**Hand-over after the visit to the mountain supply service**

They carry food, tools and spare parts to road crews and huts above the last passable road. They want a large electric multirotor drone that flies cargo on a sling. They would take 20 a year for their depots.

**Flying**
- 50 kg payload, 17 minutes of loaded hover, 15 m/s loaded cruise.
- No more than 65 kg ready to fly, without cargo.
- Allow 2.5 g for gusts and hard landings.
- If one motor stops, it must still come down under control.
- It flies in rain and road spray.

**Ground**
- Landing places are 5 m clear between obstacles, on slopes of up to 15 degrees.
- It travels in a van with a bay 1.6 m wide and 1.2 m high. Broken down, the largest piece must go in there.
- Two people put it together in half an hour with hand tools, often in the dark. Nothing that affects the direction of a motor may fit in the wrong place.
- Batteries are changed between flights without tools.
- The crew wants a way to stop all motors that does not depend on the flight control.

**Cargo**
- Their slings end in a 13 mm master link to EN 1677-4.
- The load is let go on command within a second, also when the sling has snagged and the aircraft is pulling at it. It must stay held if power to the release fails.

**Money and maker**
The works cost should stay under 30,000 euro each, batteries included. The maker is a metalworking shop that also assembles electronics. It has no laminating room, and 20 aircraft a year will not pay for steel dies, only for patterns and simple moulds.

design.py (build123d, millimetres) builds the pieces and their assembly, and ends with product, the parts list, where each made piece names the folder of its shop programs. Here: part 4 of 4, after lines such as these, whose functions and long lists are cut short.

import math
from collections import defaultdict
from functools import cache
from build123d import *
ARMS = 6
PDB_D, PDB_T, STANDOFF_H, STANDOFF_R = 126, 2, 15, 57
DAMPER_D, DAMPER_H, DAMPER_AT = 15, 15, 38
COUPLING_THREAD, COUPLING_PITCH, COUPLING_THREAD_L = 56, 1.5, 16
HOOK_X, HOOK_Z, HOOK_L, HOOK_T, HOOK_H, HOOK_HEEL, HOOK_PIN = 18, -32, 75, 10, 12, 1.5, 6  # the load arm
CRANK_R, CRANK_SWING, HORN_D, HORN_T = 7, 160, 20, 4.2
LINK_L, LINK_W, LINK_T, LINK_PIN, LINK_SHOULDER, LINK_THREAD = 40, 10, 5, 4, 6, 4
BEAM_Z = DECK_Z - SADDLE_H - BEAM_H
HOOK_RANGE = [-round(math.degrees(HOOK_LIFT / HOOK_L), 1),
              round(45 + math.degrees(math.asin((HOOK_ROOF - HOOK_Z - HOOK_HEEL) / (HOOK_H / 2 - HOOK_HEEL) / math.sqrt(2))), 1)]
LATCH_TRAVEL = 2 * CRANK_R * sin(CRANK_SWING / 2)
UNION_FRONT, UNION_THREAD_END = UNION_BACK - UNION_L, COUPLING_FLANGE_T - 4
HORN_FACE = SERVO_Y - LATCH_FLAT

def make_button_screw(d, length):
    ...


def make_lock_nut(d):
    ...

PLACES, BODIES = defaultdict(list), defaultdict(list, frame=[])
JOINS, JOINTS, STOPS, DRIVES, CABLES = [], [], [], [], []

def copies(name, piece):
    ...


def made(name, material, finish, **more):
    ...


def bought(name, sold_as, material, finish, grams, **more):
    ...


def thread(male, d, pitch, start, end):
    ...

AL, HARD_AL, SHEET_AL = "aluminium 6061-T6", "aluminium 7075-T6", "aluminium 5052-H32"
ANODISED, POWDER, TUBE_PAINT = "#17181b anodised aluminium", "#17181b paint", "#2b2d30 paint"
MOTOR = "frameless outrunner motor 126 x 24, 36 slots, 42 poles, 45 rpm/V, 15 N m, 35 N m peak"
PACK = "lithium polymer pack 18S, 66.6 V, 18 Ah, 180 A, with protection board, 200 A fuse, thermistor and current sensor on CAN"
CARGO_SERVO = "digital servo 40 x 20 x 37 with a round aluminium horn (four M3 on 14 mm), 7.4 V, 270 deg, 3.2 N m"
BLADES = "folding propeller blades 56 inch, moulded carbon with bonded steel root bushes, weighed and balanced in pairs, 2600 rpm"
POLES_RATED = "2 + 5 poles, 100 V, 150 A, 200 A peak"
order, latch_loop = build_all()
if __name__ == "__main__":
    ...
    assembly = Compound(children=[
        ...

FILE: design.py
        *copies("Button screw M5x40", make_button_screw(5, 40)),  # Button screw M5x40
        *copies("Button screw M5x50", make_button_screw(5, 50)),  # Button screw M5x50
        *copies("Button screw M6x25", make_button_screw(6, 25)),  # Button screw M6x25
        *copies("Button screw M8x16", make_button_screw(8, 16)),  # Button screw M8x16
        *copies("Lock nut M4", make_lock_nut(4)),  # Lock nut M4
        *copies("Lock nut M5", make_lock_nut(5)),  # Lock nut M5
        *copies("Lock nut M6", make_lock_nut(6)),  # Lock nut M6
        *copies("Lock nut M8", make_lock_nut(8)),  # Lock nut M8
    ])

    product = {
        "name": "Heavy-lift cargo hexacopter",
        "yearly": 20,
        "pieces": {
            **made("Foot bow", AL, POWDER),
            **made("Arch", AL, POWDER),
            **made("Foot pad", "rubber EPDM", "black rubber"),
            **made("Low rail", AL, TUBE_PAINT),
            **made("Deck rail", AL, TUBE_PAINT),
            **made("Top rail", AL, TUBE_PAINT),
            **made("Low cross tube", AL, TUBE_PAINT),
            **made("Low inner rail", AL, TUBE_PAINT),
            **made("Deck cross tube", AL, TUBE_PAINT),
            **made("Battery rail", AL, TUBE_PAINT),
            **made("Red sleeve", "foam", "#d8283c plastic"),
            **made("Corner cap", AL, ANODISED),
            **made("Corner seat", AL, ANODISED),
            **made("Large tee half", AL, ANODISED),
            **made("Reducing tee half", AL, ANODISED),
            **made("Small tee half", AL, ANODISED),
            **made("Saddle half", AL, ANODISED),
            **made("Battery tray", SHEET_AL, ANODISED),
            **bought("Battery", PACK, "lithium polymer cells", "#1273dc plastic", 5900),
            **bought("Battery end", PACK, "epoxy laminate", "#26292c plastic", 45),
            **bought("Battery strap", "hook-and-loop strap 25 x 600", "webbing", "black fabric", 18, flexible=True),
            **made("Lower plate", AL, ANODISED),
            **made("Upper plate", AL, ANODISED),
            **made("Hub wall", SHEET_AL, ANODISED),
            **made("Socket wall", SHEET_AL, ANODISED),
            **made("Root clamp cap", AL, ANODISED),
            **made("Root clamp seat", AL, ANODISED),
            **made("Dome", "PA12", "#1560d0 paint"),
            **made("Belly cover", "PA12", "black plastic"),
            **made("Distribution board", "FR4", "green plastic"),
            **made("Minus bar", "copper", "tin-plated copper"),
            **made("Plus bar", "copper", "tin-plated copper"),
            **bought("Power socket", f"keyed board socket, angled, {POLES_RATED}", "PA6-GF30 V0", "#e8b81c plastic", 11),
            **bought("Pack socket", f"keyed anti-spark socket on a screw foot, with latch ramp, {POLES_RATED}", "PA6-GF30 V0", "#e8b81c plastic", 16),
            **bought("Power plug", f"keyed cable plug, {POLES_RATED}", "PA6-GF30 V0", "#e8b81c plastic", 11),
            **bought("Pack plug", f"keyed cable plug with thumb latch, {POLES_RATED}", "PA6 V0", "#e8b81c plastic", 15),
            **bought("Standoff", "hexagon standoff M3 x 15, male-female, 5.5 across flats, brass", "brass", "brass", 3, threads=[thread(True, 3, 0.5, (0, 0, 0), (0, 0, -6)), thread(False, 3, 0.5, (0, 0, STANDOFF_H), (0, 0, STANDOFF_H - 8))]),
            **bought("Damper", "vibration mount 15 x 15 M4, waisted, two tapped holes", "rubber on steel plates", "black rubber", 7, threads=[thread(False, 4, 0.7, (0, 0, 0), (0, 0, 5)), thread(False, 4, 0.7, (0, 0, DAMPER_H), (0, 0, DAMPER_H - 5))]),
            **made("Autopilot plate", SHEET_AL, ANODISED),
            **made("Receiver bridge", SHEET_AL, ANODISED),
            **bought("Flight controller", "flight controller with three inertial sensors, barometer and CAN, 5 V 3 W", "aluminium", "#e06a1c paint", 75),
            **bought("Satellite receiver", "RTK satellite receiver with compass, CAN, 5 V 1 W", "ABS", "white plastic", 50),
            **bought("Radio", "command and telemetry radio, 5 V 3 W", "aluminium", "dark grey paint", 45),
            **bought("Stop receiver", "flight termination receiver with aerial, latching relay, and its own cell with protection", "ABS", "#c0281e plastic", 22),
            **bought("Regulator", "step-down regulator, 100 V in, 5.3 V 5 A and 7.4 V 6 A out", "aluminium", "aluminium", 30),
            **bought("Aerial", "whip aerial on an angled SMA bulkhead socket", "TPE on brass", "black rubber", 20, threads=[thread(True, 6.35, 0.7, (0, 0, 0), (0, 0, -8))]),
            **bought("Arming switch", "sealed locking toggle switch, 1/4 inch bush, 3 A", "stainless steel", "stainless steel", 6, threads=[thread(True, 6.35, 0.7, (0, 0, 0), (0, 0, 8))]),
            **bought("Panel nut", "panel nut 1/4 inch, 8 across flats", "brass", "nickel", 0.4, threads=[thread(False, 6.35, 0.7, (0, 0, 0), (0, 0, 2))]),
            **made("Inner arm", HARD_AL, TUBE_PAINT),
            **made("Outer arm", HARD_AL, TUBE_PAINT),
            **made("Arm liner", AL, "aluminium"),
            **made("Arm peg", AL, "aluminium"),
            **made("Lead guide", "PA12", "black plastic"),
            **made("Neck guide", "PA12", "black plastic"),
            **made("Coupling socket", HARD_AL, ANODISED, threads=[thread(True, COUPLING_THREAD, COUPLING_PITCH, (0, 0, 0), (-COUPLING_THREAD_L, 0, 0))]),
            **made("Coupling spigot", HARD_AL, ANODISED),
            **made("Union nut", HARD_AL, ANODISED, threads=[thread(False, COUPLING_THREAD, COUPLING_PITCH, (UNION_FRONT, 0, 0), (UNION_THREAD_END, 0, 0))]),
            **bought("Coupling jack", f"round blind-mate socket 32 mm, flanged and keyed, floating contacts, {POLES_RATED}", "PA6-GF30 V0", "#e8b81c plastic", 16),
            **bought("Coupling plug", f"round blind-mate plug 32 mm, flanged and keyed, {POLES_RATED}", "PA6-GF30 V0", "#e8b81c plastic", 20),
            **made("Long strut right", HARD_AL, TUBE_PAINT),
            **made("Long strut left", HARD_AL, TUBE_PAINT),
            **made("Short strut right", HARD_AL, TUBE_PAINT),
            **made("Short strut left", HARD_AL, TUBE_PAINT),
            **made("Vee strut right", HARD_AL, TUBE_PAINT),
            **made("Vee strut left", HARD_AL, TUBE_PAINT),
            **made("Strut end", HARD_AL, ANODISED),
            **made("Large band half", AL, ANODISED),
            **made("Small band half", AL, ANODISED),
            **made("Pod base", "aluminium A356", POWDER),
            **made("Pod gasket", "rubber EPDM", "black rubber"),
            **made("Lamp lens", "resin", "#24282c plastic"),
            **bought("Gap filler", "two-part thermal gap filler, 4 W/mK, 1.8 ml", "silicone", "grey rubber", 5.5),
            **bought("Lead seal", "neutral-cure silicone sealant, 0.3 ml", "silicone", "black rubber", 0.3),
            **bought("Phase plug", "6 mm bullet connector, socket with plug, 200 A", "brass", "gold", 4),
            **made("Speed controller", "FR4", "green plastic"),
            **made("Box floor", SHEET_AL, ANODISED),
            **made("Capacitor cover", "PA12", "#17181b plastic"),
            **bought("Capacitor bank", "capacitor bank 4 x 680 uF 100 V, potted, with leads and XT30 plug", "aluminium", "#23407c plastic", 48),
            **made("Stator carrier", AL, "#2c2f35 anodised aluminium"),
            **bought("Phase grommet", "sealing grommet for a 16 mm hole, three 5 mm leads, 4.5 mm panel", "rubber", "black rubber", 1.6),
            **bought("Servo grommet", "split sealing grommet for a 16 mm hole, one 3 mm lead, 4 mm panel", "rubber", "black rubber", 2),
            **bought("Hatch grommet", "open grommet for a 64 mm hole, 58 mm bore, 4 mm panel", "rubber", "black rubber", 7),
            **bought("Lead grommet", "split cable entry grommet for a 56 mm hole, eight 7.5 mm and four 3 mm leads, 2.5 mm panel", "rubber", "black rubber", 16),
            "Bearing outer ring": {"bought": "BEARING 6004"},  # ordered as 6004-2RS C3
            "Bearing inner ring": {"bought": "BEARING 6004"},
            **made("Bearing spacer", AL, "aluminium"),
            **bought("Circlip", "bore circlip DIN 472 42 x 1.75, groove 44.5 x 1.85", "spring steel", "blackened spring steel", 5.4),
            **made("Inner spacer", "stainless steel 303", "stainless steel"),
            **bought("Motor stator", MOTOR, "electrical steel and copper", "copper", 1000),
            **bought("Motor rotor", MOTOR, "steel and neodymium magnets", "#2e2b2b paint", 490),
            **made("Bell cap", AL, ANODISED),
            **made("Motor shaft", "stainless steel 420", "stainless steel"),
            **bought("Shaft washer", "large or penny washer ISO7093 M8, 24 x 2, zinc steel", "steel", "zinc steel", 6.2),
            **made("Propeller hub", HARD_AL, ANODISED),
            **made("Propeller cap", HARD_AL, ANODISED),
            **made("Friction washer", "acetal (POM)", "black plastic"),
            **bought("Disc spring", "disc spring DIN 2093 B, 20 x 10.2 x 0.8, 750 N", "stainless spring steel 301", "stainless steel", 1.5, flexible=True),
            **bought("Thrust washer", "hardened thrust washer AS 1024, 10 x 24 x 1", "bearing steel 100Cr6", "bright steel", 3),
            **bought("Blade ccw", BLADES, "carbon fibre laminate on a foam core", "#74777e paint", 275),
            **bought("Blade cw", BLADES, "carbon fibre laminate on a foam core", "#74777e paint", 275),
            **bought("Blade bush", BLADES, "stainless steel 420", "stainless steel", 6),
            **bought("Blade screw", "shoulder screw 10 x 25, M8, ISO 7379, 12.9", "alloy steel 12.9", "blackened steel", 29, threads=[thread(True, 8, 1.25, (0, 0, -2.8), (0, 0, -13))]),
            **made("Cargo beam", AL, ANODISED),
            **made("Release jaw", HARD_AL, ANODISED),
            **made("Load arm", "stainless steel 420", "stainless steel"),
            **bought("Hook screw", "shoulder screw 6 x 25, M5, ISO 7379, 12.9", "alloy steel 12.9", "blackened steel", 9, threads=[thread(True, 5, 0.8, (0, 0, -2), (0, 0, -9.5))]),
            **made("Servo plate", AL, ANODISED),
            **made("Latch pin", "stainless steel 420", "stainless steel"),
            **made("Latch link", AL, ANODISED),
            **bought("Servo case", CARGO_SERVO, "pa6, glass-filled", "black plastic", 62),
            **bought("Servo output", CARGO_SERVO, "aluminium", "#c02030 anodised aluminium", 4.5, threads=[thread(False, 3, 0.5, (CRANK_R, 0, HORN_FACE), (CRANK_R, 0, HORN_FACE - HORN_T))]),
            **bought("Latch bush", "wrapped composite bush 8 x 10 x 12", "mild steel strip with sintered bronze and PTFE lining", "tin-plated steel", 2.54),
            **bought("Link screw", "shoulder screw 4 x 6, M3 x 4, 12.9", "alloy steel 12.9", "blackened steel", 1.6, threads=[thread(True, 3, 0.5, (0, 0, -0.8), (0, 0, -LINK_THREAD))]),
            **bought("Spring pin 4x28", "slotted spring pin ISO 8752 4 x 28, stainless", "stainless spring steel 301", "stainless steel", 1.7),
            **bought("Spring pin 4x30", "slotted spring pin ISO 8752 4 x 30, stainless", "stainless spring steel 301", "stainless steel", 1.8),
            **bought("Spring pin 4x50", "slotted spring pin ISO 8752 4 x 50, stainless", "stainless spring steel 301", "stainless steel", 3),
            "Set screw M4x5": {"bought": "ISO4026 M4x5"},
            "Dowel 4x20": {"bought": "ISO2338 4x20"},
            "Clinch nut M5": {"bought": "CLINCH M5"},
            **{name: {"bought": name.replace("Button screw", "ISO7380").replace("Screw", "ISO4762").replace("Lock nut", "ISO10511"), "finish": "stainless steel"}
               for name in PLACES if name.startswith(("Button screw M", "Screw M", "Lock nut M"))},
        },
        "bodies": dict(BODIES),
        "joins": JOINS,
        "joints": JOINTS,
        "stops": STOPS,
        "loops": [latch_loop],
        "drives": DRIVES,
        "tools": [{"on": "Load arm-1", "at": [0, 0, BEAM_Z + HOOK_Z + HOOK_H / 2], "payload_kg": 50}],
        "balances": True,
        "carries": [{"on": ["Load arm-1"], "newtons": 490}],
        "cables": CABLES,
        "order": order,
        "show": [
            {"move": {f"rotor {k + 1}": 360 for k in range(ARMS)}, "seconds": 1.5},
            {"move": {f"rotor {k + 1}": 1440 for k in range(ARMS)}, "seconds": 2, "steady": True},
            {"move": {"cargo latch": CRANK_SWING, **{f"rotor {k + 1}": 1800 for k in range(ARMS)}}, "seconds": 0.7, "steady": True},
            {"move": {"load arm": HOOK_RANGE[1], **{f"rotor {k + 1}": 2070 for k in range(ARMS)}}, "seconds": 0.5, "steady": True},
            {"move": {f"rotor {k + 1}": 2520 for k in range(ARMS)}, "seconds": 1.3},
            {"move": {"load arm": 0}, "seconds": 0.6},
            {"move": {"cargo latch": 0}, "seconds": 0.6},
        ],
        "spec": {"grams": 65000, "volts": 66.6, "watts": 14000, "run_hours": 0.28,
                 "work": [{"drive": "cargo latch", "by": "motor", "out": "latch pin", "travel": round(LATCH_TRAVEL, 1), "newtons": 95, "rated": 1100}],
                 "loads": [{"joint": "rotor 1", "newton_metres": 35}, {"on": "Propeller hub-1", "newtons": 500, "way": [0, 0, 1]}]},
    }
